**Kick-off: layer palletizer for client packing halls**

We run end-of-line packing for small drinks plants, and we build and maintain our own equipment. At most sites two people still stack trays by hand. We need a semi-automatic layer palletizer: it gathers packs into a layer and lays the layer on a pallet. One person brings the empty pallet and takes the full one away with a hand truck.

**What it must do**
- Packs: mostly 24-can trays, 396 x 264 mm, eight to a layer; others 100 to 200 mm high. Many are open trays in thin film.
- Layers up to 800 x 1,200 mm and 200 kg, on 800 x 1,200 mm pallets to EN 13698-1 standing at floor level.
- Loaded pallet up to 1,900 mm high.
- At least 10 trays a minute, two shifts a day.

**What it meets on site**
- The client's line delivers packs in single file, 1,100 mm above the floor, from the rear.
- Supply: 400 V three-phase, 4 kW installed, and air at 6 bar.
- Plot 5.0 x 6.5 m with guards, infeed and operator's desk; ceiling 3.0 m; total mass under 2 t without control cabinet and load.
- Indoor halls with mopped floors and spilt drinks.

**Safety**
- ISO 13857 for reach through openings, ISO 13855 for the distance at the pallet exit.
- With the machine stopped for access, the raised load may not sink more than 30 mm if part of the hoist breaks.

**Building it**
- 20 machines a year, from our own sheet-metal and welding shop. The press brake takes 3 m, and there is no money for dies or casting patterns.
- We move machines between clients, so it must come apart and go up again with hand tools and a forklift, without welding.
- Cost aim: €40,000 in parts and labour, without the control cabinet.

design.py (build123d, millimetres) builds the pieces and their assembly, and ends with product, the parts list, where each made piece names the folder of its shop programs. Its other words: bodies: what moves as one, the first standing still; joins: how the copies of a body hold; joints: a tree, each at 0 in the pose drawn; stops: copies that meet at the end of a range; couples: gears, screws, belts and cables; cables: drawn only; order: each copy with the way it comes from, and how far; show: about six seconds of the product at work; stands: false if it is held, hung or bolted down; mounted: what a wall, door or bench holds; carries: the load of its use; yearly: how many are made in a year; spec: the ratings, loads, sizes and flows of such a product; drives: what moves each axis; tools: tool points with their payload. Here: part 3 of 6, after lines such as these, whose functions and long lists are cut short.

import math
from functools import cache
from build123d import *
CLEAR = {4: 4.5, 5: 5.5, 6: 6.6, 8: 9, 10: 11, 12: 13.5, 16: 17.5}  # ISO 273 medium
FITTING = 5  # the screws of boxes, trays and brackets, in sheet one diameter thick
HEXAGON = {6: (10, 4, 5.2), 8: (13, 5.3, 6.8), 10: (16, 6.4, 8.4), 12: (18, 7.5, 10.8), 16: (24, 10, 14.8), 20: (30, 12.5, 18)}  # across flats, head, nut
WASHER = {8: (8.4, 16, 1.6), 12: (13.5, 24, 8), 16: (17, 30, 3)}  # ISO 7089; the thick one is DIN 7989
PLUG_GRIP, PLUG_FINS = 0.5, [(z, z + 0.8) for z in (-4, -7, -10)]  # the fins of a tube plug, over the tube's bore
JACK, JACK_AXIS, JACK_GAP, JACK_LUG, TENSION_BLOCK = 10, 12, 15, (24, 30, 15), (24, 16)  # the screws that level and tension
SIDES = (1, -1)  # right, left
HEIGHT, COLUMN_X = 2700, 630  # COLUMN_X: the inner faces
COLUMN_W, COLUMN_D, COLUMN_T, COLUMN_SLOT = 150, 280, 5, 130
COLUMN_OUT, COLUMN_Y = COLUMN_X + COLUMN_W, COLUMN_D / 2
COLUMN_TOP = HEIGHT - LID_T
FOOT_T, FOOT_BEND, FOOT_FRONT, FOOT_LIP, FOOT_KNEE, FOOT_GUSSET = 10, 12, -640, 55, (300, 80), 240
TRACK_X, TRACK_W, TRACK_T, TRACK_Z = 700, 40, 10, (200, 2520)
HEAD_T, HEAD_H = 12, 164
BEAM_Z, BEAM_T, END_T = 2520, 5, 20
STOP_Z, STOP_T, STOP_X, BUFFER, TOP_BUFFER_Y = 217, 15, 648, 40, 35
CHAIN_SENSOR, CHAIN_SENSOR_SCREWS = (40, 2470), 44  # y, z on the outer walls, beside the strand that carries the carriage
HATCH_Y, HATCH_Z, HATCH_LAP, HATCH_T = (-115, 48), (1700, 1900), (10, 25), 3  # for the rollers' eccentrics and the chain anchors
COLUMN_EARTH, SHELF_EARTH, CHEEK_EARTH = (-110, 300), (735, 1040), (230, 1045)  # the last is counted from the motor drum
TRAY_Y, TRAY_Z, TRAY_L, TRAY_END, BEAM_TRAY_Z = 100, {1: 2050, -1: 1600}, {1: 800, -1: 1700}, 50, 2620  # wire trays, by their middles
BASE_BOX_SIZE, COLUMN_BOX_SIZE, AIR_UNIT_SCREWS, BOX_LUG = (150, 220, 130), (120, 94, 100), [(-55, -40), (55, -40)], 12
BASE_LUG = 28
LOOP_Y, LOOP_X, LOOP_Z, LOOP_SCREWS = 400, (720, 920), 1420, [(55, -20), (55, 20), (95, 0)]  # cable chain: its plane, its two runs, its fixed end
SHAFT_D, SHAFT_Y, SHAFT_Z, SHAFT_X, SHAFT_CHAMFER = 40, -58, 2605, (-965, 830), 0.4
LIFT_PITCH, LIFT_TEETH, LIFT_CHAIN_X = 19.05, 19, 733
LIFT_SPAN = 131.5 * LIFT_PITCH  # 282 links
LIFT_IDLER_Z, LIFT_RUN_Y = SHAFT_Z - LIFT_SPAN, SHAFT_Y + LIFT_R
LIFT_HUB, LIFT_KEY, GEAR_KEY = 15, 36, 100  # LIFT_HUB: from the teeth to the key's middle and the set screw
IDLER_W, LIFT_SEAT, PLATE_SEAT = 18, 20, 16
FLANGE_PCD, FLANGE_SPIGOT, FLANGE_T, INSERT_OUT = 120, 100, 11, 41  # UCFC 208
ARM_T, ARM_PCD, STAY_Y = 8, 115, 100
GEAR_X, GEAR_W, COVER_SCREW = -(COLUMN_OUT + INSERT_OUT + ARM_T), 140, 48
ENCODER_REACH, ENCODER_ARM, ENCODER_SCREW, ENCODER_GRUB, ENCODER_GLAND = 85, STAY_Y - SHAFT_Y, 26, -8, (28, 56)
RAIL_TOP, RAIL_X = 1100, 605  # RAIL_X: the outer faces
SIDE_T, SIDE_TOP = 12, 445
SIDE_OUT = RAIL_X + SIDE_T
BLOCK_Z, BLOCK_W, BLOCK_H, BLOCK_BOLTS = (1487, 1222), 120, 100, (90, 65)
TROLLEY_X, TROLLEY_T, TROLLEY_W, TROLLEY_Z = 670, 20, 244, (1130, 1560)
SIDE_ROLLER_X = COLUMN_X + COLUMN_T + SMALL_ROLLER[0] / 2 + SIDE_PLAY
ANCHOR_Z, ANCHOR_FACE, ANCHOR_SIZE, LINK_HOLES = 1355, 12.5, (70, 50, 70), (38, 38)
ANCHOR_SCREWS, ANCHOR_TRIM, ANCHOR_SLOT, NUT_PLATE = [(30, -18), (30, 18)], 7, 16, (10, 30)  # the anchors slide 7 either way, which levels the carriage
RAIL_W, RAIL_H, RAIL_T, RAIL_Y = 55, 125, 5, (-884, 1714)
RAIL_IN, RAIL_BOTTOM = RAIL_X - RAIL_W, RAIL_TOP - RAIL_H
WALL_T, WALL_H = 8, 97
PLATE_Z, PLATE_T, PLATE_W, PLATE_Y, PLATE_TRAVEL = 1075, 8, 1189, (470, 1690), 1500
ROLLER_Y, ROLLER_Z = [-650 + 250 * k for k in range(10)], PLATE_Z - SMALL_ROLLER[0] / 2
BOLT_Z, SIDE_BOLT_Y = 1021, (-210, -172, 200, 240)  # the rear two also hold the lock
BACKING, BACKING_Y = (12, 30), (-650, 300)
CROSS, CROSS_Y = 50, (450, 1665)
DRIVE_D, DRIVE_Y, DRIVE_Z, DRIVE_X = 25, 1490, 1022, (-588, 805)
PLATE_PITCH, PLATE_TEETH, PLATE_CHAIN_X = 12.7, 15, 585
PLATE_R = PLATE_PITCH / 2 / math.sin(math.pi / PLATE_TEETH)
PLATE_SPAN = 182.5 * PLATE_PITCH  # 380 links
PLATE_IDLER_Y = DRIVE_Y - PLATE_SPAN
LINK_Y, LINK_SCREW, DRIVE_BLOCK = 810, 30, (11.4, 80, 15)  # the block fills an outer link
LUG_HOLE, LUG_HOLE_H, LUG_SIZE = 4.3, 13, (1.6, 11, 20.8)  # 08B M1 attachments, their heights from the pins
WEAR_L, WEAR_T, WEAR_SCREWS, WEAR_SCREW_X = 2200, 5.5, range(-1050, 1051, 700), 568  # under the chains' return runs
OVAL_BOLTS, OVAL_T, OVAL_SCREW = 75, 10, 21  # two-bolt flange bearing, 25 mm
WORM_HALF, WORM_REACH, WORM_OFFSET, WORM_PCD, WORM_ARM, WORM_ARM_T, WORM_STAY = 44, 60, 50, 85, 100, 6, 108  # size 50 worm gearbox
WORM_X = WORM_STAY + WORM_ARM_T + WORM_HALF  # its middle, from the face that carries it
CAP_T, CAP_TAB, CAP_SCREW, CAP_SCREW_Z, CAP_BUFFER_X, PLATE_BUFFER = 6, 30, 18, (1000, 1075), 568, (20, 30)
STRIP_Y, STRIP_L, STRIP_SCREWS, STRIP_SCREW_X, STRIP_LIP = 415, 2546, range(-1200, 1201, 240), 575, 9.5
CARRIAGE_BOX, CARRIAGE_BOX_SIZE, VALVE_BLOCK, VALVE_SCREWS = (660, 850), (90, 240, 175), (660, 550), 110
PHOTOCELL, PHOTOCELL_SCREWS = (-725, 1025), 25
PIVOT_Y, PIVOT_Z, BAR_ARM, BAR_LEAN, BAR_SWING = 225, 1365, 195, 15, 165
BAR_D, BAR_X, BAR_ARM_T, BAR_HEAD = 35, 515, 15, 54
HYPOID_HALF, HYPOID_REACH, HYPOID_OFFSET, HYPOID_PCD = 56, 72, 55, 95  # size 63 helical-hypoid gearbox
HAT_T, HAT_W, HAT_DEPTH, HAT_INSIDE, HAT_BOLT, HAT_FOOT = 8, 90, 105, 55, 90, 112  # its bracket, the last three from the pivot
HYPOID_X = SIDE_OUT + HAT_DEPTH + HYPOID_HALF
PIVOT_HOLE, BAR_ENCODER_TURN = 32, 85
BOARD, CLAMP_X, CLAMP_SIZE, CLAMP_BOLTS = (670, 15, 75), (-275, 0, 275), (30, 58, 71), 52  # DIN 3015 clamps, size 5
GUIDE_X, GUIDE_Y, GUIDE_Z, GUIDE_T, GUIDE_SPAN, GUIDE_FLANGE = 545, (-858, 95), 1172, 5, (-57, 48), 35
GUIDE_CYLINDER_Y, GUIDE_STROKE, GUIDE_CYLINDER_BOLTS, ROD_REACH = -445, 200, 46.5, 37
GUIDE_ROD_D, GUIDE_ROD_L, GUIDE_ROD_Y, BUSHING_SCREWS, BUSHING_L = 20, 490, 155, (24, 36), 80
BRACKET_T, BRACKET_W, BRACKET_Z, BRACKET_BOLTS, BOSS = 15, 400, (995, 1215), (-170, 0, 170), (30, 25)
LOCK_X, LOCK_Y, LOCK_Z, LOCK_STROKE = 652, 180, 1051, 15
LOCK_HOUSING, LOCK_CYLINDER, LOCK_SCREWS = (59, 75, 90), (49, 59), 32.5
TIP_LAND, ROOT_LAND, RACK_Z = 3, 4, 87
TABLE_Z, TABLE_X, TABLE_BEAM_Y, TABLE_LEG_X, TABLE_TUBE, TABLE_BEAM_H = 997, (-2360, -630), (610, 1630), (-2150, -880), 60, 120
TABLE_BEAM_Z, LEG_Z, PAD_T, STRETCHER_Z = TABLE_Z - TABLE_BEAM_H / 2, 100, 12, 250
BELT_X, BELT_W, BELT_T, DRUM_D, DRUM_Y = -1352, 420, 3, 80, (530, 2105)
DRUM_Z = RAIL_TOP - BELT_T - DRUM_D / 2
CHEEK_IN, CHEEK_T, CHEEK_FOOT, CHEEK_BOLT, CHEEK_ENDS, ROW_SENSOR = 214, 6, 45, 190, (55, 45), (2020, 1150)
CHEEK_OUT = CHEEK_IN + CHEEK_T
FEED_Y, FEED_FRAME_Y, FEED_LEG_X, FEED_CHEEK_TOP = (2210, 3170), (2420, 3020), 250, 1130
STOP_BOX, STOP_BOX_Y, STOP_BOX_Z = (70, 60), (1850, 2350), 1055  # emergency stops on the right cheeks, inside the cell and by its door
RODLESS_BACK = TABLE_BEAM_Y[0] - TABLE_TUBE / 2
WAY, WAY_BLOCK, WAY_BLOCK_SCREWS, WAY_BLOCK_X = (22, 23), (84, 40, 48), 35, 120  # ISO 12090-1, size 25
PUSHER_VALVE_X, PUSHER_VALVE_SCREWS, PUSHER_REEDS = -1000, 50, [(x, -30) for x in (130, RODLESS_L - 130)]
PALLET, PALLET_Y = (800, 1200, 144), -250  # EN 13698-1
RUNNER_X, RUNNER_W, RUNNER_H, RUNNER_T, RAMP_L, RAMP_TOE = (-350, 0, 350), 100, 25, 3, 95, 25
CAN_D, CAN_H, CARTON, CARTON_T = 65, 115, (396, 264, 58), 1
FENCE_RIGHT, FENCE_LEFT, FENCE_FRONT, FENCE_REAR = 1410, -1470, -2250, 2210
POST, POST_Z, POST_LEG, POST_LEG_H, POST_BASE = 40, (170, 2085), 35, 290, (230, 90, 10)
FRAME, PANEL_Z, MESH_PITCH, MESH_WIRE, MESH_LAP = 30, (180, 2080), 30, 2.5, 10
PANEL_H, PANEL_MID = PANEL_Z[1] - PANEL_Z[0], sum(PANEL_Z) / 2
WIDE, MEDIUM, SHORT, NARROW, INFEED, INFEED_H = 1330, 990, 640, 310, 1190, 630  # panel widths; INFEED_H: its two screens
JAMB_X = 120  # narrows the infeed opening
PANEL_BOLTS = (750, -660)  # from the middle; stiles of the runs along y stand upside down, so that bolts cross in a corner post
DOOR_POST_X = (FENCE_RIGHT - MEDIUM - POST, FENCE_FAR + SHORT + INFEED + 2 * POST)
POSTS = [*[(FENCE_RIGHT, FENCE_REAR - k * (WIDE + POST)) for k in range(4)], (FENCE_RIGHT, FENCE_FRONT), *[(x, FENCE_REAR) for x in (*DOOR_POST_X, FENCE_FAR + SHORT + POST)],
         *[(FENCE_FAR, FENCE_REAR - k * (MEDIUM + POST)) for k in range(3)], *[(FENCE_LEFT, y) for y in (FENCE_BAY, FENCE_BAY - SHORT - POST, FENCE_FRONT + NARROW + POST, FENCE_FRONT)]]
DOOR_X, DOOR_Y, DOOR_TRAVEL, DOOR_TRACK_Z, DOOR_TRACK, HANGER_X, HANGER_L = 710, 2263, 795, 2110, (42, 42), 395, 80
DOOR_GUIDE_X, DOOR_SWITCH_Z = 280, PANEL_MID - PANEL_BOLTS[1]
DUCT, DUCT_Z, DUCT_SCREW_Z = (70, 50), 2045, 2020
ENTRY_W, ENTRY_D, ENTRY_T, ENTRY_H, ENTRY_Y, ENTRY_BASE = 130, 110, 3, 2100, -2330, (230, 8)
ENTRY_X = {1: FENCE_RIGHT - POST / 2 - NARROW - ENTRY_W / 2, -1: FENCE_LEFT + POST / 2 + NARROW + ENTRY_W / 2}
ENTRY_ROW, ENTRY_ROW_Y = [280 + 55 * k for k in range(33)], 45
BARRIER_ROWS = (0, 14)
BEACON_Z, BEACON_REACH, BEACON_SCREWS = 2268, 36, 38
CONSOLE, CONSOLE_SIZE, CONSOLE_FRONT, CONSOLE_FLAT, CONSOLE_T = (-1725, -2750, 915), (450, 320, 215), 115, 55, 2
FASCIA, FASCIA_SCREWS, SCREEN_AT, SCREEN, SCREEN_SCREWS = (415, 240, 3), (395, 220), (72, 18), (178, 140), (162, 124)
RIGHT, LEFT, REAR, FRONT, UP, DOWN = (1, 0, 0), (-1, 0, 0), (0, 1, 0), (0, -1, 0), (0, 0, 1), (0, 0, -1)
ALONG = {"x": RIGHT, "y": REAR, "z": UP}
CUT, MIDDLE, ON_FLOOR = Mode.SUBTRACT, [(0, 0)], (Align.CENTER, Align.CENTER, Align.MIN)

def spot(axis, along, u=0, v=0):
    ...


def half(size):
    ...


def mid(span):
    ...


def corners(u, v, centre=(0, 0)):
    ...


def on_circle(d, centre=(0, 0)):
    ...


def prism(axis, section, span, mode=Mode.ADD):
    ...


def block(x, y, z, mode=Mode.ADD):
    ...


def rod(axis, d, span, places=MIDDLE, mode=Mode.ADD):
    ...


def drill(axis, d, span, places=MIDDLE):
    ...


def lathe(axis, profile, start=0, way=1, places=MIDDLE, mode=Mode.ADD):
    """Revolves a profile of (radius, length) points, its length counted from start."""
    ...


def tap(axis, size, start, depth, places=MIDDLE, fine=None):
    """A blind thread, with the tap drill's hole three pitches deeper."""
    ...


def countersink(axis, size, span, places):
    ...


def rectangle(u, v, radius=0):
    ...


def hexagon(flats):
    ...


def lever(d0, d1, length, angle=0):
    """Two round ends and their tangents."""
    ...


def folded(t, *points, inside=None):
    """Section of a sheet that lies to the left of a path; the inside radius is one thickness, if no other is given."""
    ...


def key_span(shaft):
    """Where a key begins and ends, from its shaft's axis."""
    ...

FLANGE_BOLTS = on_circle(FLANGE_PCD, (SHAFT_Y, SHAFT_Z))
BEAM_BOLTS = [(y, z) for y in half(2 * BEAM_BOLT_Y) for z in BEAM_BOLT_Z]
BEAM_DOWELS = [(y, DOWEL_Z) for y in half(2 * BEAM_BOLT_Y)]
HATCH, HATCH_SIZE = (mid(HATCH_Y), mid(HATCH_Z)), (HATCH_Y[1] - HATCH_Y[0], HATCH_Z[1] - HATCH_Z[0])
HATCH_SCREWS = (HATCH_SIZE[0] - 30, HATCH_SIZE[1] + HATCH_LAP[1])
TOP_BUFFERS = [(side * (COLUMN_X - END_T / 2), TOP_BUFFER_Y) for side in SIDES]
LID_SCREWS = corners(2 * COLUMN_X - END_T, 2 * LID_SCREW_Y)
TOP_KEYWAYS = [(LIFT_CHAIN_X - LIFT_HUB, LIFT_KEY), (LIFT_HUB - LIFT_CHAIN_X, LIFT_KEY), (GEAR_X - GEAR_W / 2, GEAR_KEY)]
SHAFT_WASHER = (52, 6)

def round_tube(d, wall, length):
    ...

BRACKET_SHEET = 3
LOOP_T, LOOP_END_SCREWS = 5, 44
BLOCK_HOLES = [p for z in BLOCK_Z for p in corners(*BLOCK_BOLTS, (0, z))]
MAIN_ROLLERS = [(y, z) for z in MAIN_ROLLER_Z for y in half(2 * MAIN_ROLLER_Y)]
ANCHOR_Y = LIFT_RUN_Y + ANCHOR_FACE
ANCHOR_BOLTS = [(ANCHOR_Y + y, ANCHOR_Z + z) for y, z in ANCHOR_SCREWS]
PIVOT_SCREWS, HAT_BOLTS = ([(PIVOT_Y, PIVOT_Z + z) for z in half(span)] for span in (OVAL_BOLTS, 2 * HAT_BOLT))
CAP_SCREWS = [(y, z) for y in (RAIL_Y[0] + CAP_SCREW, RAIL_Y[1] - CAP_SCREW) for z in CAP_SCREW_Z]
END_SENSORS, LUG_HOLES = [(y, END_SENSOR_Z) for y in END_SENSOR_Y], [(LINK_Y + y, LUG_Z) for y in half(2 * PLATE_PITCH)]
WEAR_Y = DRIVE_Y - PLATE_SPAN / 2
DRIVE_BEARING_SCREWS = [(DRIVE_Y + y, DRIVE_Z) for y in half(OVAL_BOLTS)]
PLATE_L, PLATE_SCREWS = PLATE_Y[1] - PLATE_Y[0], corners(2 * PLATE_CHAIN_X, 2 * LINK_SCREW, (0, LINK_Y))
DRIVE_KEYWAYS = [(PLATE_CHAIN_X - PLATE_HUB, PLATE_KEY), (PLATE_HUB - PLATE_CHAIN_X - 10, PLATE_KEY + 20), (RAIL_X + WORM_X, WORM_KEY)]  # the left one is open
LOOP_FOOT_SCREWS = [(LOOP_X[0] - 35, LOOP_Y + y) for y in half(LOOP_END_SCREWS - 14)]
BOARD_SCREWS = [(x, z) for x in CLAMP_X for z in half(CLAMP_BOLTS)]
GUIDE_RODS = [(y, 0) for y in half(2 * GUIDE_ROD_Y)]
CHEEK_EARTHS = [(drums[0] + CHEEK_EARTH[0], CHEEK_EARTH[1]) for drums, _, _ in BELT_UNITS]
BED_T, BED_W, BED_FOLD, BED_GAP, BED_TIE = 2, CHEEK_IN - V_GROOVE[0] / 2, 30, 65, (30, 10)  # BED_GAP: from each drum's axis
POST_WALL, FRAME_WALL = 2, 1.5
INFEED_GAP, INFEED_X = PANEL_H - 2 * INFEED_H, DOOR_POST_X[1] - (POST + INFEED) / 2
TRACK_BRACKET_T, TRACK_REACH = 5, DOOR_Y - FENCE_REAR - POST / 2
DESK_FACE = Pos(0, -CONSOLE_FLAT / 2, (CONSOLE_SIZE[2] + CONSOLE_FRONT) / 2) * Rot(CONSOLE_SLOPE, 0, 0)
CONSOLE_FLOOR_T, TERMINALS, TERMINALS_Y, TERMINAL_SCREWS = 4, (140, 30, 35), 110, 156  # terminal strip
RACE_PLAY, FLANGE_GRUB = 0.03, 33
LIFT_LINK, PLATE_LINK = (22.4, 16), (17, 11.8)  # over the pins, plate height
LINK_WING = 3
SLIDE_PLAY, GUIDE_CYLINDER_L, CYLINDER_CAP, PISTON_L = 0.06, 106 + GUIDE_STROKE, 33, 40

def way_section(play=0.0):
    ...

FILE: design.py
@cache
def make_way_block():
    length, height, width = WAY_BLOCK
    with BuildPart() as runner:
        block(half(length), (-height, -5.5), half(width))
        prism("x", way_section(SLIDE_PLAY / 2), half(length), CUT)
        tap("y", 6, -height, 10, corners(WAY_BLOCK_SCREWS, WAY_BLOCK_SCREWS))
    return runner.part


AIR_UNIT_T, AIR_OUTLET = 3, (-40, 90)


@cache
def make_air_unit():  # shut-off valve, filter-regulator with gauge, dump valve and pressure switch; origin on the wall
    with BuildPart() as unit:
        block((-AIR_UNIT_T, 0), half(140), (-52, 20))
        prism("x", rectangle(half(150), half(50), 4), (-64, -AIR_UNIT_T))
        lathe("z", [(0, -130), (8, -130), (8, -118), (21, -105), (21, -25), (19, 25), (19, 70), (0, 70)], places=[(-40, 0)])
        rod("x", 42, (-84, -64))
        rod("z", 30, (25, 50), [(-36, -52)])
        block((-52, -20), (38, 68), (25, 70))
        rod("y", 21, (-95, AIR_OUTLET[1]), [(AIR_OUTLET[0], 0)])
        drill("x", CLEAR[FITTING], (-AIR_UNIT_T, 0), AIR_UNIT_SCREWS)
    return unit.part


VALVE_PORTS, VALVE_PORT_Z, VALVE_BASE = [(29, 13 * k - 39) for k in range(7)], 44, 3  # supply, two for each guide, one for each lock


@cache
def make_valve_block():
    with BuildPart() as valves:
        block(half(80), half(VALVE_SCREWS + 16), (0, VALVE_BASE))
        block(half(80), half(VALVE_SCREWS - 20), (VALVE_BASE, 28))
        for y in half(42):
            block((-40, 18), (y - 14, y + 14), (28, 62))
            block((-38, -8), (y - 12, y + 12), (62, 92))
        rod("z", 12, (28, VALVE_PORT_Z), VALVE_PORTS)
        drill("z", CLEAR[FITTING], (0, VALVE_BASE), [(0, y) for y in half(VALVE_SCREWS)])
    return valves.part


@cache
def make_pusher_valve():
    with BuildPart() as valve:
        block(half(90), (0, 26), half(36))
        block((45, 80), (0, 26), half(30))
        rod("z", 12, (-34, 0), [(x, 13) for x in (-14, 0, 14)])
        drill("y", CLEAR[4], (0, 26), [(x, 0) for x in half(PUSHER_VALVE_SCREWS)])
    return valve.part


# ---- Boxes, sensors and lamps ----
LUG_T, GLAND_H = 3, 18


def enclosure(x, y, z, seam):
    """A box whose lid, on a face across x, parts from it at seam."""
    prism("x", rectangle(y, z, 6), x)
    block((seam - 1, seam + 1), y, z, CUT)
    prism("x", rectangle((y[0] + 2, y[1] - 2), (z[0] + 2, z[1] - 2), 4), (seam - 1, seam + 1))


BASE_TOP_GLANDS = [(-18 - 20 * k, 60) for k in range(4)] + [(-40, -50), (-98, 60)]
BASE_LOW_GLANDS = [(x, y) for x in (-48, -72, -96, -24) for y in (-54, -27, 0, 27, 54)]


@cache
def make_base_box():
    w, h, depth = BASE_BOX_SIZE
    with BuildPart() as box:
        enclosure((-depth, 0), half(w), half(h), 18 - depth)
        block((-LUG_T, 0), half(w - 20), half(h + 2 * (BASE_LUG + BOX_LUG)))
        rod("z", 17, (0, h / 2 + GLAND_H), BASE_TOP_GLANDS)
        rod("z", 17, (-h / 2 - GLAND_H, 0), BASE_LOW_GLANDS)
        for z in half(100):
            prism("y", rectangle((-70, -26), (z - 42, z + 42), 5), (-w / 2 - 28, 0))  # keyed sockets for the cabinet's two cables
        drill("x", CLEAR[FITTING], (-LUG_T, 0), corners(w - 40, h + 2 * BASE_LUG))
    return box.part


COLUMN_GLANDS = [(20 + 22 * k, 40) for k in range(3)] + [(20 + 22 * k, -35) for k in range(2)]


@cache
def make_column_box():
    w, h, depth = COLUMN_BOX_SIZE
    with BuildPart() as box:
        enclosure((0, depth), half(w), half(h), depth - 15)
        block((0, LUG_T), half(30), half(h + 4 * BOX_LUG))
        rod("z", 17, half(h + 2 * GLAND_H), COLUMN_GLANDS)
        drill("x", CLEAR[FITTING], (0, LUG_T), [(0, z) for z in half(h + 2 * BOX_LUG)])
    return box.part


CARRIAGE_GLANDS = [(-80 + 23 * k, 40) for k in range(8)]


@cache
def make_carriage_box():
    depth, w, h = CARRIAGE_BOX_SIZE
    with BuildPart() as box:
        enclosure(half(depth), half(w), (0, h), 10)
        block(half(depth - 20), half(w + 4 * BOX_LUG), (0, LUG_T))
        rod("x", 17, (0, depth / 2 + GLAND_H), CARRIAGE_GLANDS + [(y, z + 50) for y, z in CARRIAGE_GLANDS])
        drill("z", CLEAR[FITTING], (0, LUG_T), corners(depth - 40, w + 2 * BOX_LUG))
    return box.part


TRAY_W, TRAY_H, TRAY_WIRE = 74, 55, 4


@cache
def make_tray(length):  # along x, open toward +z
    edge, low, top = (TRAY_W - TRAY_WIRE) / 2, 1.5 * TRAY_WIRE, TRAY_H - TRAY_WIRE / 2
    with BuildPart() as tray:
        rod("x", TRAY_WIRE, half(length), [(y, z) for y in (-edge, edge) for z in (28, top)] + [(y, low) for y in half(36)])
        for k in range(round(length / 100) + 1):
            x = max(min(100 * k - length / 2, length / 2 - 2), 2 - length / 2)
            prism("x", folded(3, (-edge - 4, TRAY_H), (-edge - 4, 2), (edge + 4, 2), (edge + 4, TRAY_H)), (x - 1.5, x + 1.5))
        for x in half(length - 2 * TRAY_END):
            block((x - 15, x + 15), half(44), (0, 5))
            drill("z", CLEAR[FITTING], (0, 5), [(x, 0)])
    return tray.part


@cache
def make_loop_end(fixed):  # the cable chain's two end brackets, open along z
    with BuildPart() as end:
        block(half(40 + 2 * LUG_T * (not fixed)), half(LOOP_END_SCREWS + 26), (-40, 40) if fixed else (45, 100))
        block(half(34), half(LOOP_END_SCREWS + 20), (-40, 100), CUT)
        if fixed:
            drill("x", CLEAR[FITTING], (0, 20), [(y, 0) for y in half(LOOP_END_SCREWS)])
            drill("x", 16, (-20, 0), [(y, 0) for y in half(LOOP_END_SCREWS)])
        else:
            block((-23, -20), half(LOOP_END_SCREWS + 26), (0, 45))
            block((-48, -20), half(LOOP_END_SCREWS + 26), (0, LUG_T))
            drill("z", CLEAR[FITTING], (0, LUG_T), [(x - LOOP_X[0], y - LOOP_Y) for x, y in LOOP_FOOT_SCREWS])
    return end.part


SENSOR_L = 45


@cache
def make_barrel_sensor():  # M12 x 1; origin on its sensing face
    with BuildPart() as sensor:
        lathe("z", [(0, 0), (6, 0), (6, SENSOR_L), (4, SENSOR_L + 4), (0, SENSOR_L + 4)])
    return sensor.part


CHAIN_SENSOR_GLAND = 20


@cache
def make_chain_sensor():  # origin on the column's wall; its sprung shoe is drawn as the taut chain holds it, and pushes a slack one aside
    chain, shoe = LIFT_CHAIN_X - COLUMN_OUT + COLUMN_T, LIFT_RUN_Y + LIFT_LINK[1] / 2 + 0.1 - CHAIN_SENSOR[0]
    with BuildPart() as switch:
        prism("x", rectangle(half(40), half(64), 4), (-30, 0))
        rod("x", 14, (0, CHAIN_SENSOR_GLAND))
        rod("x", 12, (chain - 5, -30))
        block((chain - 3, chain + 3), (shoe + 4, 0), half(10))
        prism("x", rectangle((shoe, shoe + 8), half(50), 3), (chain - 10, chain + 10))
        tap("x", FITTING, 0, -10, [(0, z) for z in half(CHAIN_SENSOR_SCREWS)])
    return switch.part


STOP_BOX_GLAND = (0, -STOP_BOX[0] / 2 - GLAND_H, 35)


@cache
def make_stop_box():
    size, depth = STOP_BOX
    with BuildPart() as box:
        prism("z", rectangle(half(size), half(size), 8), (0, depth))
        block(half(size + 4 * BOX_LUG), half(24), (0, LUG_T))
        rod("y", 17, (STOP_BOX_GLAND[1], 0), [(0, STOP_BOX_GLAND[2])])
        drill("z", CLEAR[FITTING], (0, LUG_T), [(x, 0) for x in half(size + 2 * BOX_LUG)])
    return box.part


@cache
def make_stop_head():
    with BuildPart() as head:
        lathe("z", [(0, 0), (15, 0), (15, 22), (20, 22), (20, 30), (16, 34), (0, 34)])
    return head.part


@cache
def make_flat_sensor():
    with BuildPart() as sensor:
        block((-8, 0), (-16, 16), (-10, 10))
        countersink("x", 4, (-8, 0), MIDDLE)
    return sensor.part


PHOTOCELL_T = 15


@cache
def make_photocell(depth=PHOTOCELL_T):
    with BuildPart() as cell:
        prism("z", rectangle(half(48), (-14, 22), 3), (0, depth))
        if depth == PHOTOCELL_T:
            rod("x", 10, (0, 38), [(0, depth / 2 + 1)])
            rod("z", 14, (0, depth + 1), [(0, 12)])
        drill("z", CLEAR[4], (0, depth), [(x, -6) for x in half(PHOTOCELL_SCREWS)])
    return cell.part


BARRIER_L, BARRIER_GLAND = ENTRY_ROW[BARRIER_ROWS[1]] - ENTRY_ROW[BARRIER_ROWS[0]], (20, -45)


@cache
def make_barrier():  # origin on the post, at its lower screw
    with BuildPart() as barrier:
        prism("z", rectangle((6, 36), half(28), 5), (20, BARRIER_L - 20))
        for z in (0, BARRIER_L):
            block((0, 30), half(32), (z - 22, z + 22))
            tap("x", 6, 0, 12, [(0, z)])
        block((35, 37), half(12), (40, BARRIER_L - 40), CUT)
        rod("z", 14, (BARRIER_GLAND[1], -20), [(BARRIER_GLAND[0], 0)])
    return barrier.part


BEACON_D, BEACON_TIERS = 62, (0, 62, 108, 204)


@cache
def make_beacon_tier(k):
    r, height = BEACON_D / 2, BEACON_TIERS[k + 1] - BEACON_TIERS[k]
    with BuildPart() as tier:
        lathe("z", [(0, 0), (r, 0), (r, height - 2), (r - 2, height), (0, height)])
        if k == 0:
            rod("z", 14, (-22, 0))
            tap("z", 4, 0, 10, [(0, y) for y in half(BEACON_SCREWS)])
        if k == 2:
            lathe("z", [(r - 1, 56), (r, 56), (r, 59), (r - 1, 59)], mode=CUT)
    return tier.part


@cache
def make_button(head, height):
    with BuildPart() as button:
        stem = min(head / 2, 15)
        lathe("z", [(0, -45), (11, -45), (11, 0), (stem, 0), (stem, height - 12), (head / 2, height - 12), (head / 2, height - 4), (head / 2 - 4, height), (0, height)]
              if head > 30 else [(0, -45), (11, -45), (11, 0), (stem, 0), (stem, height - 4), (stem - 3, height - 3), (stem - 3, height), (0, height)])
    return button.part


@cache
def make_button_nut():
    return round_tube(29, 3.5, 7)


@cache
def make_terminal_strip():
    length, width, height = TERMINALS
    with BuildPart() as strip:
        Box(length, width, height, align=ON_FLOOR)
        Box(TERMINAL_SCREWS + 12, width, LUG_T, align=ON_FLOOR)
        drill("z", CLEAR[4], (0, LUG_T), [(x, 0) for x in half(TERMINAL_SCREWS)])
    return strip.part


@cache
def make_gland():  # M20 x 1.5
    with BuildPart() as gland:
        lathe("z", [(0, -8), (10, -8), (10, 0), (11.5, 0), (11.5, 20), (8, 26), (0, 26)])
        prism("z", hexagon(24), (0, 16))
        Hole(6)
    return gland.part


SCREEN_T, GLASS, BEZEL_LIP = 7, (122, 92, 1), 1


@cache
def make_screen():
    with BuildPart() as screen:
        prism("z", rectangle(half(SCREEN[0]), half(SCREEN[1]), 4), (0, SCREEN_T))
        block(half(SCREEN[0] - 36), half(SCREEN[1] - 36), (-38, 0))
        block(half(GLASS[0]), half(GLASS[1]), (SCREEN_T - BEZEL_LIP - GLASS[2], SCREEN_T - BEZEL_LIP), CUT)
        block(half(GLASS[0] - 4), half(GLASS[1] - 4), (SCREEN_T - BEZEL_LIP, SCREEN_T), CUT)
        drill("z", 4, (0, SCREEN_T - 1), corners(*SCREEN_SCREWS))
    return screen.part


@cache
def make_screen_glass():  # comes fitted in the touch panel, whose gasket is left out
    with BuildPart() as glass:
        Box(*GLASS, align=ON_FLOOR)
    return glass.part


# ---- Guard fittings ----
@cache
def make_mesh(width, height):  # origin in the middle, on the frame's face; its wires are drawn square, with a rim
    wires = lambda size: [MESH_PITCH * (k - (count - 1) / 2) for count in [int(size / MESH_PITCH)] for k in range(count)]
    with BuildPart() as mesh:
        with BuildSketch(Plane.XZ):
            Rectangle(width, height)
            with Locations([(x + MESH_PITCH / 2, 0) for x in wires(width)[:-1]]):
                Rectangle(MESH_PITCH - MESH_WIRE, height - 2 * MESH_LAP, mode=CUT)
        extrude(amount=-MESH_WIRE)
        with BuildSketch(Plane.XZ.offset(-MESH_WIRE - 0.1)):
            with Locations([(0, z) for z in wires(height - 2 * MESH_LAP)]):
                Rectangle(width - 4, MESH_WIRE)
        extrude(amount=-MESH_WIRE)
        for x in half(width - MESH_LAP):
            block((x - MESH_LAP / 2, x + MESH_LAP / 2), (0, 2 * MESH_WIRE + 0.1), half(height))
    return mesh.part


@cache
def make_post_cap():  # finned like the tube plug
    bore = POST - 2 * POST_WALL
    with BuildPart() as cap:
        prism("z", rectangle(half(POST), half(POST), 2 * POST_WALL), (0, 2))
        block(half(bore - 4), half(bore - 4), (-12, 0))
        for fin in PLUG_FINS:
            prism("z", rectangle(half(bore + PLUG_GRIP), half(bore + PLUG_GRIP), POST_WALL), fin)
        block(half(bore - 6), half(bore - 6), (-12, 0.8), CUT)
    return cap.part

DOOR_TRACK_X, DOOR_TRACK_WALL, DOOR_TRACK_TOP = (DOOR_POST_X[1] - POST / 2, FENCE_RIGHT + POST / 2), 2.5, 8
TRACK_POST_X = (FENCE_RIGHT, *DOOR_POST_X)
DOOR_STOP_X = (DOOR_X - HANGER_X - HANGER_L / 2 - DOOR_TRAVEL, DOOR_X + HANGER_X + HANGER_L / 2)


@cache
def make_door_track():
    (w, h), t = DOOR_TRACK, DOOR_TRACK_WALL
    with BuildPart() as track:
        prism("x", rectangle(half(w), (0, h), 4), DOOR_TRACK_X)
        block(DOOR_STOP_X, half(w - 2 * t), (t, h - DOOR_TRACK_TOP), CUT)
        block(DOOR_TRACK_X, half(14), (0, h - DOOR_TRACK_TOP), CUT)
        for end, stop, way in zip(DOOR_TRACK_X, DOOR_STOP_X, SIDES):
            block((end, stop - 20 * way), half(w - 2 * t), (t, h - DOOR_TRACK_TOP), CUT)
        drill("z", 6, (h - DOOR_TRACK_TOP, h), [(x, 0) for x in TRACK_POST_X])
    return track.part


@cache
def make_hanger():
    rail = PANEL_Z[1] - DOOR_TRACK_Z
    with BuildPart() as hanger:
        block(half(HANGER_L - 30), half(12), (-8, 26))
        rod("y", 30, half(DOOR_TRACK[0] - 2 * DOOR_TRACK_WALL - 1), [(x, DOOR_TRACK_WALL + 15) for x in half(HANGER_L - 30)])
        rod("z", 10, (rail - FRAME - 14, 0))
        prism("z", hexagon(HEXAGON[10][0]), (rail, rail + 8))
    return hanger.part


@cache
def make_door_guide():
    with BuildPart() as guide:
        block(half(60), half(70), (0, 5))
        drill("z", 9, (0, 5), [(0, y) for y in half(48)])  # for M8 floor anchors
        block(half(40), half(24), (5, PANEL_Z[0] - 12))
        block(half(40), (-22, 28), (PANEL_Z[0] - 12, PANEL_Z[0] + 18))
        block(half(40), (-16, 16), (PANEL_Z[0] - 4, PANEL_Z[0] + 18), CUT)
    return guide.part


SWITCH_LUG, SWITCH_GLAND, SWITCH_FACE, KEY_FLOOR, KEY_GAP = 4, (42, 18, 72), 65, 14, 6
KEY_TONGUE = ((12, 28), 3, 27)  # its place across the switch, thickness and length


@cache
def make_door_switch():  # origin on the post's inner face; its body lies against the post's side
    with BuildPart() as switch:
        block((POST / 2, SWITCH_FACE), (-SWITCH_LUG, POST), (-125, 55))
        rod("y", 24, (-SWITCH_LUG - 14, -SWITCH_LUG), [(SWITCH_GLAND[0], -95)])  # frees the lock from inside
        (front, rear), t, length = KEY_TONGUE
        block((SWITCH_FACE - length - 2, SWITCH_FACE), (front - 1.5, rear + 1.5), half(t + 3), CUT)
        prism("y", rectangle((-15, 30), half(40), 4), (-SWITCH_LUG, 0))
        rod("z", 12, (55, SWITCH_GLAND[2]), [SWITCH_GLAND[:2]])
        drill("y", CLEAR[8], (-SWITCH_LUG, 0))
    return switch.part


@cache
def make_door_key():  # its tongue is locked in the switch; a padlock through the tongue keeps the door from being shut
    (edges, t, length), shift = KEY_TONGUE, TRACK_REACH + POST
    front, rear = (y - shift for y in edges)
    with BuildPart() as key:
        prism("x", rectangle((KEY_GAP - TRACK_REACH, 13), half(70), 4), (0, 34))
        block((length, 34), (front, KEY_GAP - TRACK_REACH), half(24))
        block((0, length), (front, rear), half(t))
        drill("z", 8, half(t), [(10, mid((front, rear)))])
        drill("x", CLEAR[8], (0, KEY_FLOOR))
        drill("x", 20, (KEY_FLOOR, 34))
    return key.part


DUCT_Y, DUCT_LUG = (FENCE_FRONT - POST / 2, FENCE_REAR + POST / 2), 2


@cache
def make_duct():  # origin on the posts' outer faces
    with BuildPart() as duct:
        prism("y", rectangle((DUCT_LUG, DUCT[0]), (DUCT_Z, DUCT_Z + DUCT[1])), DUCT_Y)
        prism("y", rectangle((DUCT_LUG + 1, DUCT[0] - 1), (DUCT_Z + 1, DUCT_Z + DUCT[1] - 1)), DUCT_Y, CUT)
        for _, y in POSTS[:5]:
            block((0, DUCT_LUG), (y - 15, y + 15), (DUCT_SCREW_Z - 12, DUCT_Z + 30))
            drill("x", CLEAR[5], (0, DUCT_LUG), [(y, DUCT_SCREW_Z)])
    return duct.part


@cache
def make_levelling_foot():
    with BuildPart() as foot:
        lathe("z", [(0, 0), (40, 0), (40, 6), (14, 22), (8, 22), (8, LEG_Z + 25), (0, LEG_Z + 25)])
        prism("z", hexagon(HEXAGON[16][0]), (22, 32))
        prism("z", lever(70, 30, 60, 180), (0, 5))
        drill("z", 12, (0, 5), [(-60, 0)])  # for an M10 floor anchor
    return foot.part


# ---- What the machine works on ----
@cache
def make_pallet():
    (w, length, h), board = PALLET, 22
    strips = [(-w / 2, 100 - w / 2), half(145), (w / 2 - 100, w / 2)]
    with BuildPart() as pallet:
        for y in ((-length / 2, 145 - length / 2), half(145), (length / 2 - 145, length / 2)):
            block(half(w), y, (h - 2 * board, h - board))
            for x in strips:
                block(x, y, (board, h - 2 * board))
        for x in strips:
            block(x, half(length), (0, board))
        for x in ((-w / 2, 145 - w / 2), (-214, -114), half(145), (114, 214), (w / 2 - 145, w / 2)):
            block(x, half(length), (h - board, h))
    return pallet.part


@cache
def make_carton():
    with BuildPart() as carton:
        Box(CARTON[0] - 1, CARTON[1] - 1, CARTON[2], align=ON_FLOOR)
        offset(amount=-CARTON_T, openings=carton.faces().sort_by(Axis.Z)[-1])
    return carton.part


@cache
def make_cans():  # 24 cans in their film
    r, pitch = CAN_D / 2 - 0.2, CAN_D
    with BuildPart() as cans:
        block(half(5 * pitch), half(3 * pitch), (0, 1))
        lathe("z", [(0, 0), (r, 0), (r, CAN_H - 14), (r - 6, CAN_H), (0, CAN_H)], places=[(pitch * (i - 2.5), pitch * (j - 1.5)) for i in range(6) for j in range(4)])
    return cans.part


# ---- Where the copies go: the right-hand ones first, then the left-hand ones ----
def seat(axis, along, places=MIDDLE, way=1, turn=0):
    """Places on a face across an axis, their z axis pointing along it (1) or against it (-1)."""
    x_dir = REAR if axis == "x" else RIGHT
    return [Plane(spot(axis, along, *p), x_dir, Vector(ALONG[axis]) * way).location * Rot(0, 0, turn) for p in places]


def facing(x, places, way=1, turn=0):
    """Such places on both sides of the machine, pointing outward (1) or inward (-1)."""
    return [at for side in SIDES for at in seat("x", side * x, places, side * way, turn)]


def pair(x, y, z, left=Rot(0, 0, 0)):
    return [Pos(x, y, z), Pos(-x, y, z) * left]


def within(frames, places):
    return [frame * at for frame in frames for at in places]


TURNED, ROLLED = Rot(0, 0, 180), Rot(0, 180, 0)
THIN_NUT = {12: 6, 16: 8}  # ISO 4035
TOP_AXIS, IDLER_AXIS, DRIVE_AXIS, TAIL_AXIS, PIVOT = [(SHAFT_Y, SHAFT_Z)], [(SHAFT_Y, LIFT_IDLER_Z)], [(DRIVE_Y, DRIVE_Z)], [(PLATE_IDLER_Y, DRIVE_Z)], [(PIVOT_Y, PIVOT_Z)]
TOP_SHAFT, DRIVE_SHAFT = Pos(0, SHAFT_Y, SHAFT_Z), Pos(0, DRIVE_Y, DRIVE_Z) * Rot(180, 0, 0)
BAR = Pos(0, PIVOT_Y, PIVOT_Z) * Rot(-BAR_LEAN, 0, 0)
LIFT_MOTOR = Pos(GEAR_X, SHAFT_Y, SHAFT_Z)
ENCODER_WALLS = [Pos(COLUMN_OUT, SHAFT_Y, SHAFT_Z), Pos(-SIDE_OUT, PIVOT_Y, PIVOT_Z) * TURNED * Rot(-BAR_ENCODER_TURN, 0, 0)]  # the lift's, the bar's
ENCODERS = within(ENCODER_WALLS, [Pos(ENCODER_REACH, 0, 0)])
ENCODER_HUBS = [ENCODERS[0], ENCODERS[1] * Rot(180, 0, 0)]
PLATE_MOTOR, BAR_MOTOR = Pos(RAIL_X + WORM_X, DRIVE_Y, DRIVE_Z) * TURNED, Pos(HYPOID_X, PIVOT_Y, PIVOT_Z)
WORM_ARMS = [Pos(RAIL_X + WORM_STAY + WORM_ARM_T / 2, DRIVE_Y, DRIVE_Z)]
WALL_IN, LIP_IN, WEB_IN, BRACKET_OUT = COLUMN_OUT - COLUMN_T, COLUMN_X + COLUMN_T, RAIL_X - RAIL_T, RAIL_X + BRACKET_T
FLANGES, DRIVE_BEARINGS, PIVOT_BEARINGS = facing(COLUMN_OUT, TOP_AXIS), facing(RAIL_IN, DRIVE_AXIS, -1), facing(RAIL_X, PIVOT, -1, 90)
LIFT_SPROCKETS, PLATE_SPROCKETS = (within([shaft], pair(x, 0, 0, TURNED)) for shaft, x in ((TOP_SHAFT, LIFT_CHAIN_X), (DRIVE_SHAFT, PLATE_CHAIN_X)))
LIFT_LINKS, GUIDE_CYLINDERS = pair(LIFT_CHAIN_X, LIFT_RUN_Y, ANCHOR_Z), pair(BRACKET_OUT, GUIDE_CYLINDER_Y, GUIDE_Z, TURNED)
GUIDE_AXIS, GUIDE_ROD_AXES = [(GUIDE_CYLINDER_Y, GUIDE_Z)], [(GUIDE_CYLINDER_Y + y, GUIDE_Z) for y, _ in GUIDE_RODS]
LOCK_BARRELS, LOCK_OUT, LOCK_DOWEL_L = pair(LOCK_X, LOCK_Y + LOCK_HOUSING[1], LOCK_Z), SIDE_OUT + LOCK_HOUSING[0], 70
RIGHT_CAPS = [Pos(RAIL_X, RAIL_Y[0], RAIL_TOP), Pos(-RAIL_X, RAIL_Y[1], RAIL_TOP) * TURNED]
LEFT_CAPS = [Pos(-RAIL_X, RAIL_Y[0], RAIL_TOP), Pos(RAIL_X, RAIL_Y[1], RAIL_TOP) * TURNED]
TRAYS = [Plane((COLUMN_OUT, TRAY_Y, TRAY_Z[1]), UP, RIGHT).location, Plane((0, COLUMN_Y, BEAM_TRAY_Z), RIGHT, REAR).location]
LONG_TRAY = Plane((-COLUMN_OUT, TRAY_Y, TRAY_Z[-1]), UP, LEFT).location
CELLS = [seat("x", side * RAIL_IN, [(PHOTOCELL[0], PHOTOCELL[1] + 6)], -side, 90 + 90 * side)[0] for side in SIDES]
REFLECTOR_T, SENSOR_NOSE = 8, 7
LEGS = [(x, y) for x in TABLE_LEG_X for y in TABLE_BEAM_Y] + [(BELT_X + x, y) for y in FEED_FRAME_Y for x in half(2 * FEED_LEG_X)]
BELT_UNIT, RODLESS = Pos(BELT_X, 0, TABLE_Z), Pos(TABLE_X[0], RODLESS_BACK, TABLE_BEAM_Z)
PUSHER_VALVE = Pos(PUSHER_VALVE_X, TABLE_BEAM_Y[0] + TABLE_TUBE / 2, TABLE_BEAM_Z)
DRUMS, BELT_MIDDLE = [Pos(BELT_X, y, DRUM_Z) for y in DRUM_Y + FEED_Y], [Pos(BELT_X, 0, 0)]
MOTOR_AXES, TAIL_AXES = ([(drums[end], DRUM_Z) for drums in (DRUM_Y, FEED_Y)] for end in (0, 1))
BEDS = [[Pos(BELT_X + x, mid(drums), RAIL_TOP - BELT_T) for x in half(2 * CHEEK_IN - BED_W)] for drums in (DRUM_Y, FEED_Y)]
STOP_BOXES = seat("x", BELT_X + CHEEK_OUT, [(y, STOP_BOX_Z) for y in STOP_BOX_Y])
INFILL = Pos(INFEED_X, FENCE_REAR - FRAME / 2, PANEL_MID)


def jacks(wall, y, z, way, middle=0):
    """Where a pair of jack screws bear, beside a wall; their heads lie the given way."""
    return [Plane((middle + side * (wall + JACK_AXIS), y, z), (side, 0, 0), way).location for side in SIDES]


ANCHOR_JACKS = jacks(TROLLEY_X + TROLLEY_T, ANCHOR_BOLTS[0][0], ANCHOR_Z + ANCHOR_SIZE[2] / 2, UP)
IDLER_JACKS = jacks(RAIL_X, PLATE_IDLER_Y + TENSION_BLOCK[0] / 2, DRIVE_Z, REAR)
BELT_JACKS = [at for y, z in TAIL_AXES for at in jacks(CHEEK_OUT, y - TENSION_BLOCK[0] / 2, z, FRONT, BELT_X)]
JACKS, JACK_L = ANCHOR_JACKS + IDLER_JACKS + BELT_JACKS, 50

# Two layers of eight cartons, and one between them that is turned to bond the stack.
STACK_Y, STACK_Z, LAYER_H = PALLET_Y - PALLET[1] / 2, RUNNER_H + PALLET[2], CAN_H + CARTON_T
STRAIGHT = [Pos(x, STACK_Y + CARTON[1] * (k + 0.5)) for k in range(4) for x in half(CARTON[0])]
CROSSED = [Pos(CARTON[1] * i, STACK_Y + CARTON[0] * (k + 0.5)) * Rot(0, 0, 90) for k in range(2) for i in (-1, 0, 1)] + STRAIGHT[-2:]
CARTONS = [Pos(0, 0, STACK_Z + LAYER_H * k) * at for k, layer in enumerate((STRAIGHT, CROSSED, STRAIGHT)) for at in layer]

# The fence, clockwise from the entrance: each panel lies between two posts, its mesh outward.
ENTRY_POINT = {side: (ENTRY_X[side] + side * (ENTRY_W - POST) / 2, FENCE_FRONT) for side in SIDES}
BAYS = [(ENTRY_POINT[-1], POSTS[14]), *[(POSTS[k], POSTS[k - 1]) for k in range(14, 6, -1)], (POSTS[5], POSTS[0]),
        *[(POSTS[k], POSTS[k + 1]) for k in range(4)], (POSTS[4], ENTRY_POINT[1])]
PANELS = [(Plane((mid((a[0], b[0])), mid((a[1], b[1])), PANEL_MID), (b[0] - a[0], b[1] - a[1], 0), UP).location, round(math.dist(a, b) - POST), a[0] == b[0])
          for a, b in BAYS] + [(Pos(DOOR_X, DOOR_Y, PANEL_MID), "door", True)]  # place, width, stiles upside down
RAILS = [Pos(0, 0, (PANEL_H - FRAME) / 2), Pos(0, 0, (FRAME - PANEL_H) / 2) * Rot(180, 0, 0)]
MESH_INSET = 2 * (FRAME - MESH_LAP)
SIDE_MESH = (JAMB_X + FRAME / 2 - MESH_LAP, (INFEED - MESH_INSET) / 2)
SIDE_MESH_SIZE = (round(SIDE_MESH[1] - SIDE_MESH[0]), INFEED_GAP + 2 * MESH_LAP)
PANEL_KINDS = {WIDE: "Wide", MEDIUM: "Medium", SHORT: "Short", NARROW: "Narrow", INFEED: "Infeed", "door": "Door"}


def panel_pieces(width, flipped):
    """What one panel is welded from, in the order of welding."""
    kind, span = PANEL_KINDS[width], MEDIUM if width == "door" else width
    stiles = [("Stile", Plane((way * (span - FRAME) / 2, 0, 0), DOWN if flipped else UP, (way, 0, 0)).location) for way in SIDES]
    rails = [(f"{kind} rail", RAILS[0]), ("Medium rail" if kind == "Door" else f"{kind} rail", RAILS[1])]
    if kind == "Infeed":
        return [*rails, *stiles, *[("Transom", Pos(0, 0, way * (PANEL_H / 2 - INFEED_H + FRAME / 2))) for way in SIDES],
                *[("Infeed mesh", Pos(0, FRAME / 2, way * (PANEL_H - INFEED_H) / 2)) for way in SIDES],
                ("Jamb", Pos(JAMB_X, 0, 0)), ("Side mesh", Pos(mid(SIDE_MESH), FRAME / 2, 0))]
    return [*rails, *stiles, *[("Mullion", Pos())] * (kind == "Wide"), ("Medium mesh" if kind == "Door" else f"{kind} mesh", Pos(0, FRAME / 2, 0))]


def fence_bolts():
    """Each bolt's name, head and nut. It passes a stile and a post, and the next stile where the fence runs on."""
    ends = [(Vector(post), Plane(at).x_dir * way, -Plane(at).y_dir) for bay, (at, _, _) in zip(BAYS, PANELS) for post, way in zip(bay, SIDES)]
    for post, way, inward in ends:
        runs_on = any(post == p and way == -w for p, w, _ in ends)
        if runs_on and way.X + way.Y < 0:
            continue
        name, grip = (("Long fence bolt", 2 * FRAME + POST) if runs_on else ("Fence bolt", FRAME + POST) if (post.X, post.Y) in POSTS
                      else ("Entrance bolt", FRAME + ENTRY_T))
        for z in PANEL_BOLTS:
            head = post + way * (POST / 2 + FRAME) + Vector(0, 0, PANEL_MID + (z if round(way.X) else -z))
            yield name, Plane(head, inward, way).location, Plane(head - way * grip, inward, -way).location


FENCE_BOLTS = list(fence_bolts())
ENTRIES = [Pos(ENTRY_X[side], ENTRY_Y, 0) for side in SIDES]
BARRIERS = [Pos(ENTRY_X[side] - side * ENTRY_W / 2, ENTRY_Y + ENTRY_ROW_Y, ENTRY_ROW[BARRIER_ROWS[0]]) * Rot(0, 0, 90 + 90 * side) for side in SIDES]
BEACON_BRACKET = Pos(ENTRY_X[-1] - ENTRY_W / 2 + ENTRY_T, ENTRY_Y + ENTRY_ROW_Y, BEACON_Z)
BEACON = BEACON_BRACKET * Pos(BEACON_REACH, 0, 0)
DOOR_SWITCH, DOOR_KEY = Pos(DOOR_POST_X[1], FENCE_REAR - POST / 2, DOOR_SWITCH_Z), Pos(DOOR_X - MEDIUM / 2 + FRAME, DOOR_Y, DOOR_SWITCH_Z)
COLLARS = within(GUIDE_CYLINDERS, [Pos(BUSHING_L + GUIDE_STROKE, y, 0) for y, _ in GUIDE_RODS])
EARTH_LUGS = [*seat("x", -COLUMN_OUT, [COLUMN_EARTH], -1, 180), *seat("z", RAIL_TOP, [SHELF_EARTH], turn=-90), *seat("x", BELT_X - CHEEK_OUT, CHEEK_EARTHS, -1)]
HANGERS = [(DOOR_X + x, DOOR_Y) for x in half(2 * HANGER_X)]
DESK, STRIP = Pos(CONSOLE) * DESK_FACE, Pos(CONSOLE) * Pos(0, TERMINALS_Y, CONSOLE_FLOOR_T)

AT = {
    # Portal
    "Right column": [Pos(COLUMN_X, 0, 0)], "Left column": [Pos(-COLUMN_X, 0, 0)],
    "Right foot": [Pos(COLUMN_X, 0, 0)], "Left foot": [Pos(-COLUMN_X, 0, 0)],
    "Track": [Pos(side * TRACK_X, y, TRACK_Z[0]) for side in SIDES for y in half(COLUMN_D - 2 * COLUMN_T - TRACK_T)],
    "Head plate": pair(WALL_IN - HEAD_T / 2, SHAFT_Y, SHAFT_Z),
    "Stop plate": pair(STOP_X, 0, STOP_Z, TURNED),
    "Lock rack": pair(LOCK_X, COLUMN_Y, RACK_Z),
    "Hatch cover": facing(COLUMN_OUT, [HATCH]),
    "Hatch screw": facing(COLUMN_OUT + HATCH_T, corners(*HATCH_SCREWS, HATCH)),
    "Beam": [Pos(0, 0, BEAM_Z)],
    "End plate": pair(COLUMN_X - END_T / 2, 0, BEAM_Z),
    "Beam dowel": facing(LIP_IN, BEAM_DOWELS, -1),
    "Beam bolt": facing(COLUMN_X - END_T, BEAM_BOLTS, -1),
    "Beam washer": facing(LIP_IN, BEAM_BOLTS),
    "Beam nut": facing(LIP_IN + WASHER[16][2], BEAM_BOLTS),
    "Lid": [Pos(0, 0, COLUMN_TOP)],
    "Lid screw": seat("z", HEIGHT, LID_SCREWS),
    "Lower buffer": pair(STOP_X, 0, STOP_Z),
    "Upper buffer": seat("z", BEAM_Z, TOP_BUFFERS, -1),
    # Lift drive
    "Top shaft": [TOP_SHAFT],
    "Lift sprocket": LIFT_SPROCKETS,
    "Lift sprocket key": [TOP_SHAFT * Pos(x, 0, key_span(SHAFT_D)[0]) for x, _ in TOP_KEYWAYS[:2]],
    "Lift gear key": [TOP_SHAFT * Pos(TOP_KEYWAYS[2][0], 0, key_span(SHAFT_D)[0])],
    "Lift sprocket set screw": within(LIFT_SPROCKETS, [Pos(-LIFT_HUB, 0, key_span(SHAFT_D)[1] + 12)]),
    "Flange bearing": FLANGES, "Flange insert": FLANGES,
    "Flange screw": facing(COLUMN_OUT + FLANGE_T, FLANGE_BOLTS),
    "Flange set screw": within(FLANGES, seat("y", SHAFT_D / 2 + 8, [(0, FLANGE_GRUB)])),
    "Lift gearmotor": [LIFT_MOTOR], "Lift output": [LIFT_MOTOR], "Torque arm": [LIFT_MOTOR],
    "Torque arm screw": within([LIFT_MOTOR], seat("x", ARM_T, on_circle(ARM_PCD))),
    "Lift stay": seat("x", -COLUMN_OUT, [(STAY_Y, SHAFT_Z)], -1),
    "Lift stay bolt": seat("x", GEAR_X, [(STAY_Y, SHAFT_Z)], -1),
    "Shaft washer": seat("x", GEAR_X - GEAR_W - 2, TOP_AXIS, -1),
    "Shaft bolt": seat("x", GEAR_X - GEAR_W - 2 - SHAFT_WASHER[1], TOP_AXIS, -1),
    "Shaft cover": seat("x", GEAR_X - GEAR_W, TOP_AXIS, -1),
    "Cover screw": within([LIFT_MOTOR], seat("x", -GEAR_W - 3, [(0, z) for z in half(2 * COVER_SCREW)], -1)),
    "Encoder stub": within(ENCODER_WALLS, seat("x", SHAFT_X[1] - COLUMN_OUT)),
    "Encoder": ENCODERS, "Encoder hub": ENCODER_HUBS,
    "Encoder set screw": within(ENCODER_HUBS, [Pos(ENCODER_GRUB, 0, 12)]),
    "Encoder bracket": within(ENCODER_WALLS, [Pos(0, ENCODER_ARM, 0)]),
    "Encoder screw": within(ENCODERS, seat("x", -BRACKET_SHEET, [(ENCODER_SCREW, 0)], -1)),
    "Encoder bracket bolt": within(ENCODER_WALLS, seat("x", BRACKET_SHEET, [(ENCODER_ARM, 0)])),
    "Lift axle": facing(WALL_IN, IDLER_AXIS, -1),
    "Lift idler": pair(LIFT_CHAIN_X, *IDLER_AXIS[0]), "Lift idler ring": pair(LIFT_CHAIN_X, *IDLER_AXIS[0]),
    "Lift circlip": facing(LIFT_CHAIN_X - IDLER_W / 2, IDLER_AXIS, -1),
    "Lift axle washer": facing(COLUMN_OUT + FOOT_T, IDLER_AXIS),
    "Lift axle bolt": facing(COLUMN_OUT + FOOT_T + WASHER[16][2], IDLER_AXIS),
    "Lift chain": pair(LIFT_CHAIN_X, SHAFT_Y, SHAFT_Z - LIFT_SPAN / 2),
    # Trolleys
    "Side plate": pair(RAIL_X + SIDE_T / 2, 0, RAIL_TOP),
    "Trolley plate": pair(TROLLEY_X + TROLLEY_T / 2, 0, RAIL_TOP),
    "Trolley block": [pair(SIDE_OUT, 0, z, ROLLED)[k] for k in range(2) for z in BLOCK_Z],
    "Block bolt": facing(RAIL_X, BLOCK_HOLES, -1),
    "Main roller": facing(TROLLEY_X + TROLLEY_T, MAIN_ROLLERS),
    "Main roller nut": facing(TROLLEY_X, MAIN_ROLLERS, -1),
    "Side roller": seat("y", BLOCK_W / 2, [(side * SIDE_ROLLER_X, z) for side in SIDES for z in BLOCK_Z]),
    "Chain anchor": pair(TROLLEY_X + TROLLEY_T, ANCHOR_Y, ANCHOR_Z, ROLLED),
    "Nut plate": pair(TROLLEY_X - NUT_PLATE[0] / 2, ANCHOR_BOLTS[0][0], ANCHOR_Z),
    "Anchor screw": facing(TROLLEY_X + TROLLEY_T + ANCHOR_SIZE[0], ANCHOR_BOLTS),
    **{f"{name} lug": within(places, [Pos(0, 0, JACK_GAP)]) for name, places in (("Anchor", ANCHOR_JACKS), ("Idler", IDLER_JACKS), ("Belt", BELT_JACKS))},
    "Jack screw": within(JACKS, [Pos(0, 0, JACK_L)]),
    "Jack nut": within(JACKS, [Pos(0, 0, JACK_GAP + JACK_LUG[2])]),
    "Lift link": LIFT_LINKS,
    "Lift link screw": within(LIFT_LINKS, seat("y", ANCHOR_FACE - LINK_WING, corners(*LINK_HOLES), -1)),
    # Carriage frame and plate
    "Right rail": [Pos(RAIL_X, 0, RAIL_TOP)], "Left rail": [Pos(-RAIL_X, 0, RAIL_TOP)],
    "Inner wall": pair(RAIL_IN + WALL_T / 2, 0, RAIL_TOP),
    "Backing bar": pair(WEB_IN - BACKING[0] / 2, 0, BOLT_Z),
    "Cross tube": [Pos(0, y, RAIL_BOTTOM + CROSS / 2) for y in CROSS_Y],
    "Frame bolt": facing(SIDE_OUT, [(y, BOLT_Z) for y in SIDE_BOLT_Y[:2]]),
    "Plate roller": facing(RAIL_IN + WALL_T, [(y, ROLLER_Z) for y in ROLLER_Y]),
    "Plate roller washer": facing(RAIL_IN, [(y, ROLLER_Z) for y in ROLLER_Y], -1),
    "Plate roller nut": facing(RAIL_IN - WASHER[12][2], [(y, ROLLER_Z) for y in ROLLER_Y], -1),
    "Wear strip": pair(WEAR_SCREW_X, WEAR_Y, RAIL_BOTTOM + RAIL_T, TURNED),
    "Wear strip screw": seat("z", RAIL_BOTTOM, [(side * WEAR_SCREW_X, WEAR_Y + y) for side in SIDES for y in WEAR_SCREWS], -1),
    "Guide strip": pair(RAIL_X, STRIP_Y, RAIL_TOP, TURNED),
    "Strip screw": seat("z", RAIL_TOP, [(side * STRIP_SCREW_X, STRIP_Y + y) for side in SIDES for y in STRIP_SCREWS]),
    "Drive shaft": [DRIVE_SHAFT],
    "Plate sprocket": PLATE_SPROCKETS,
    "Plate sprocket key": within([DRIVE_SHAFT], pair(DRIVE_KEYWAYS[0][0], 0, key_span(DRIVE_D)[0])),
    "Plate sprocket set screw": within(PLATE_SPROCKETS, [Pos(-LIFT_HUB, 0, key_span(DRIVE_D)[1] + 6)]),
    "Drive bearing": DRIVE_BEARINGS, "Drive insert": DRIVE_BEARINGS,
    "Drive bearing screw": facing(RAIL_IN - OVAL_T, DRIVE_BEARING_SCREWS, -1),
    "Drive set screw": within(DRIVE_BEARINGS, seat("y", DRIVE_D / 2 + 5, [(0, OVAL_SCREW)])),
    "Plate gearmotor": [PLATE_MOTOR], "Plate output": [DRIVE_SHAFT * Pos(RAIL_X + WORM_X, 0, 0)],
    "Worm key": [shaft * Pos(x, 0, key_span(DRIVE_D)[0]) for shaft, x in ((DRIVE_SHAFT, RAIL_X + WORM_X), (BAR, HYPOID_X))],
    "Worm arm": WORM_ARMS,
    "Worm arm screw": within(WORM_ARMS, seat("x", -WORM_ARM_T / 2, on_circle(WORM_PCD), -1)),
    "Worm stay": within(WORM_ARMS, seat("x", -WORM_ARM_T / 2, [(WORM_ARM, 0)], -1)),
    "Worm stay screw": within(WORM_ARMS, seat("x", WORM_ARM_T / 2, [(WORM_ARM, 0)])),
    "Worm stay nut": seat("x", WEB_IN, [(DRIVE_Y + WORM_ARM, DRIVE_Z)], -1),
    "Plate axle": facing(WEB_IN, TAIL_AXIS, -1),
    "Plate idler": pair(PLATE_CHAIN_X, *TAIL_AXIS[0]), "Plate idler ring": pair(PLATE_CHAIN_X, *TAIL_AXIS[0]),
    "Plate circlip": facing(PLATE_CHAIN_X - IDLER_W / 2, TAIL_AXIS, -1),
    "Tension block": facing(RAIL_X, TAIL_AXIS) + [at for axis in TAIL_AXES for at in within(BELT_MIDDLE, facing(CHEEK_OUT, [axis]))],
    "Plate axle washer": facing(RAIL_X + TENSION_BLOCK[1], TAIL_AXIS),
    "Plate axle bolt": facing(RAIL_X + TENSION_BLOCK[1] + WASHER[8][2], TAIL_AXIS),
    "Plate chain": pair(PLATE_CHAIN_X, DRIVE_Y - PLATE_SPAN / 2, DRIVE_Z),
    "Plate": [Pos(0, PLATE_Y[0], PLATE_Z)],
    "Drive block": pair(PLATE_CHAIN_X, LINK_Y, PLATE_Z),
    "Plate link": pair(PLATE_CHAIN_X, LINK_Y, DRIVE_Z + PLATE_R),
    "Lug screw": facing(PLATE_CHAIN_X + DRIVE_BLOCK[0] / 2 + LUG_SIZE[0], LUG_HOLES),
    "Plate link screw": seat("z", PLATE_Z + PLATE_T, PLATE_SCREWS),
    "Right end cap": RIGHT_CAPS, "Left end cap": LEFT_CAPS,
    "Cap screw": facing(RAIL_X + CAP_T, CAP_SCREWS),
    "Plate buffer": [at for y, way in zip(RAIL_Y, SIDES) for at in seat("y", y - way * CAP_T, [(side * CAP_BUFFER_X, PLATE_Z + PLATE_T / 2) for side in SIDES], way)],
    # Holding bar
    "Bar tube": within([BAR], seat("x", -BAR_X - BAR_ARM_T, [(0, BAR_ARM)])),
    "Bar plug": within([BAR], facing(BAR_X + BAR_ARM_T, [(0, BAR_ARM)])),
    "Bar arm": within([BAR], pair(BAR_X + BAR_ARM_T / 2, 0, 0)),
    "Right bar stub": [BAR * Pos(BAR_X, 0, 0)], "Left bar stub": [BAR * Pos(-BAR_X, 0, 0) * TURNED],
    "Bar pin": within([BAR], seat("y", -25, [(side * (BAR_X + BAR_ARM_T / 2), 0) for side in SIDES])),
    "Pivot bearing": PIVOT_BEARINGS, "Pivot insert": PIVOT_BEARINGS,
    "Pivot bearing screw": facing(RAIL_X - OVAL_T, PIVOT_SCREWS, -1),
    "Pivot set screw": within(PIVOT_BEARINGS, seat("y", DRIVE_D / 2 + 5, [(0, OVAL_SCREW)])),
    "Bar gearmotor": [BAR_MOTOR], "Bar output": [BAR * Pos(HYPOID_X, 0, 0)],
    "Bar motor bracket": [Pos(SIDE_OUT, *PIVOT[0])],
    "Bar motor screw": within([BAR_MOTOR], seat("x", -HYPOID_HALF - HAT_T, on_circle(HYPOID_PCD), -1)),
    "Bar bracket bolt": seat("x", SIDE_OUT + HAT_T, HAT_BOLTS),
    "Clamp half": [BAR * Pos(x, 0, BAR_ARM) * Rot(0, 0, turn) for turn in (0, 180) for x in CLAMP_X],
    "Board": [BAR * Pos(0, CLAMP_SIZE[1] / 2, BAR_ARM)],
    "Clamp screw": within([BAR * Pos(0, 0, BAR_ARM)], seat("y", -CLAMP_SIZE[1] / 2, BOARD_SCREWS, -1)),
    # Side guides and locks
    "Guide bracket": pair(RAIL_X + BRACKET_T / 2, *GUIDE_AXIS[0]),
    "Bracket bolt": facing(BRACKET_OUT, [(GUIDE_CYLINDER_Y + y, BOLT_Z) for y in BRACKET_BOLTS]),
    "Guide cylinder": GUIDE_CYLINDERS, "Guide piston": GUIDE_CYLINDERS,
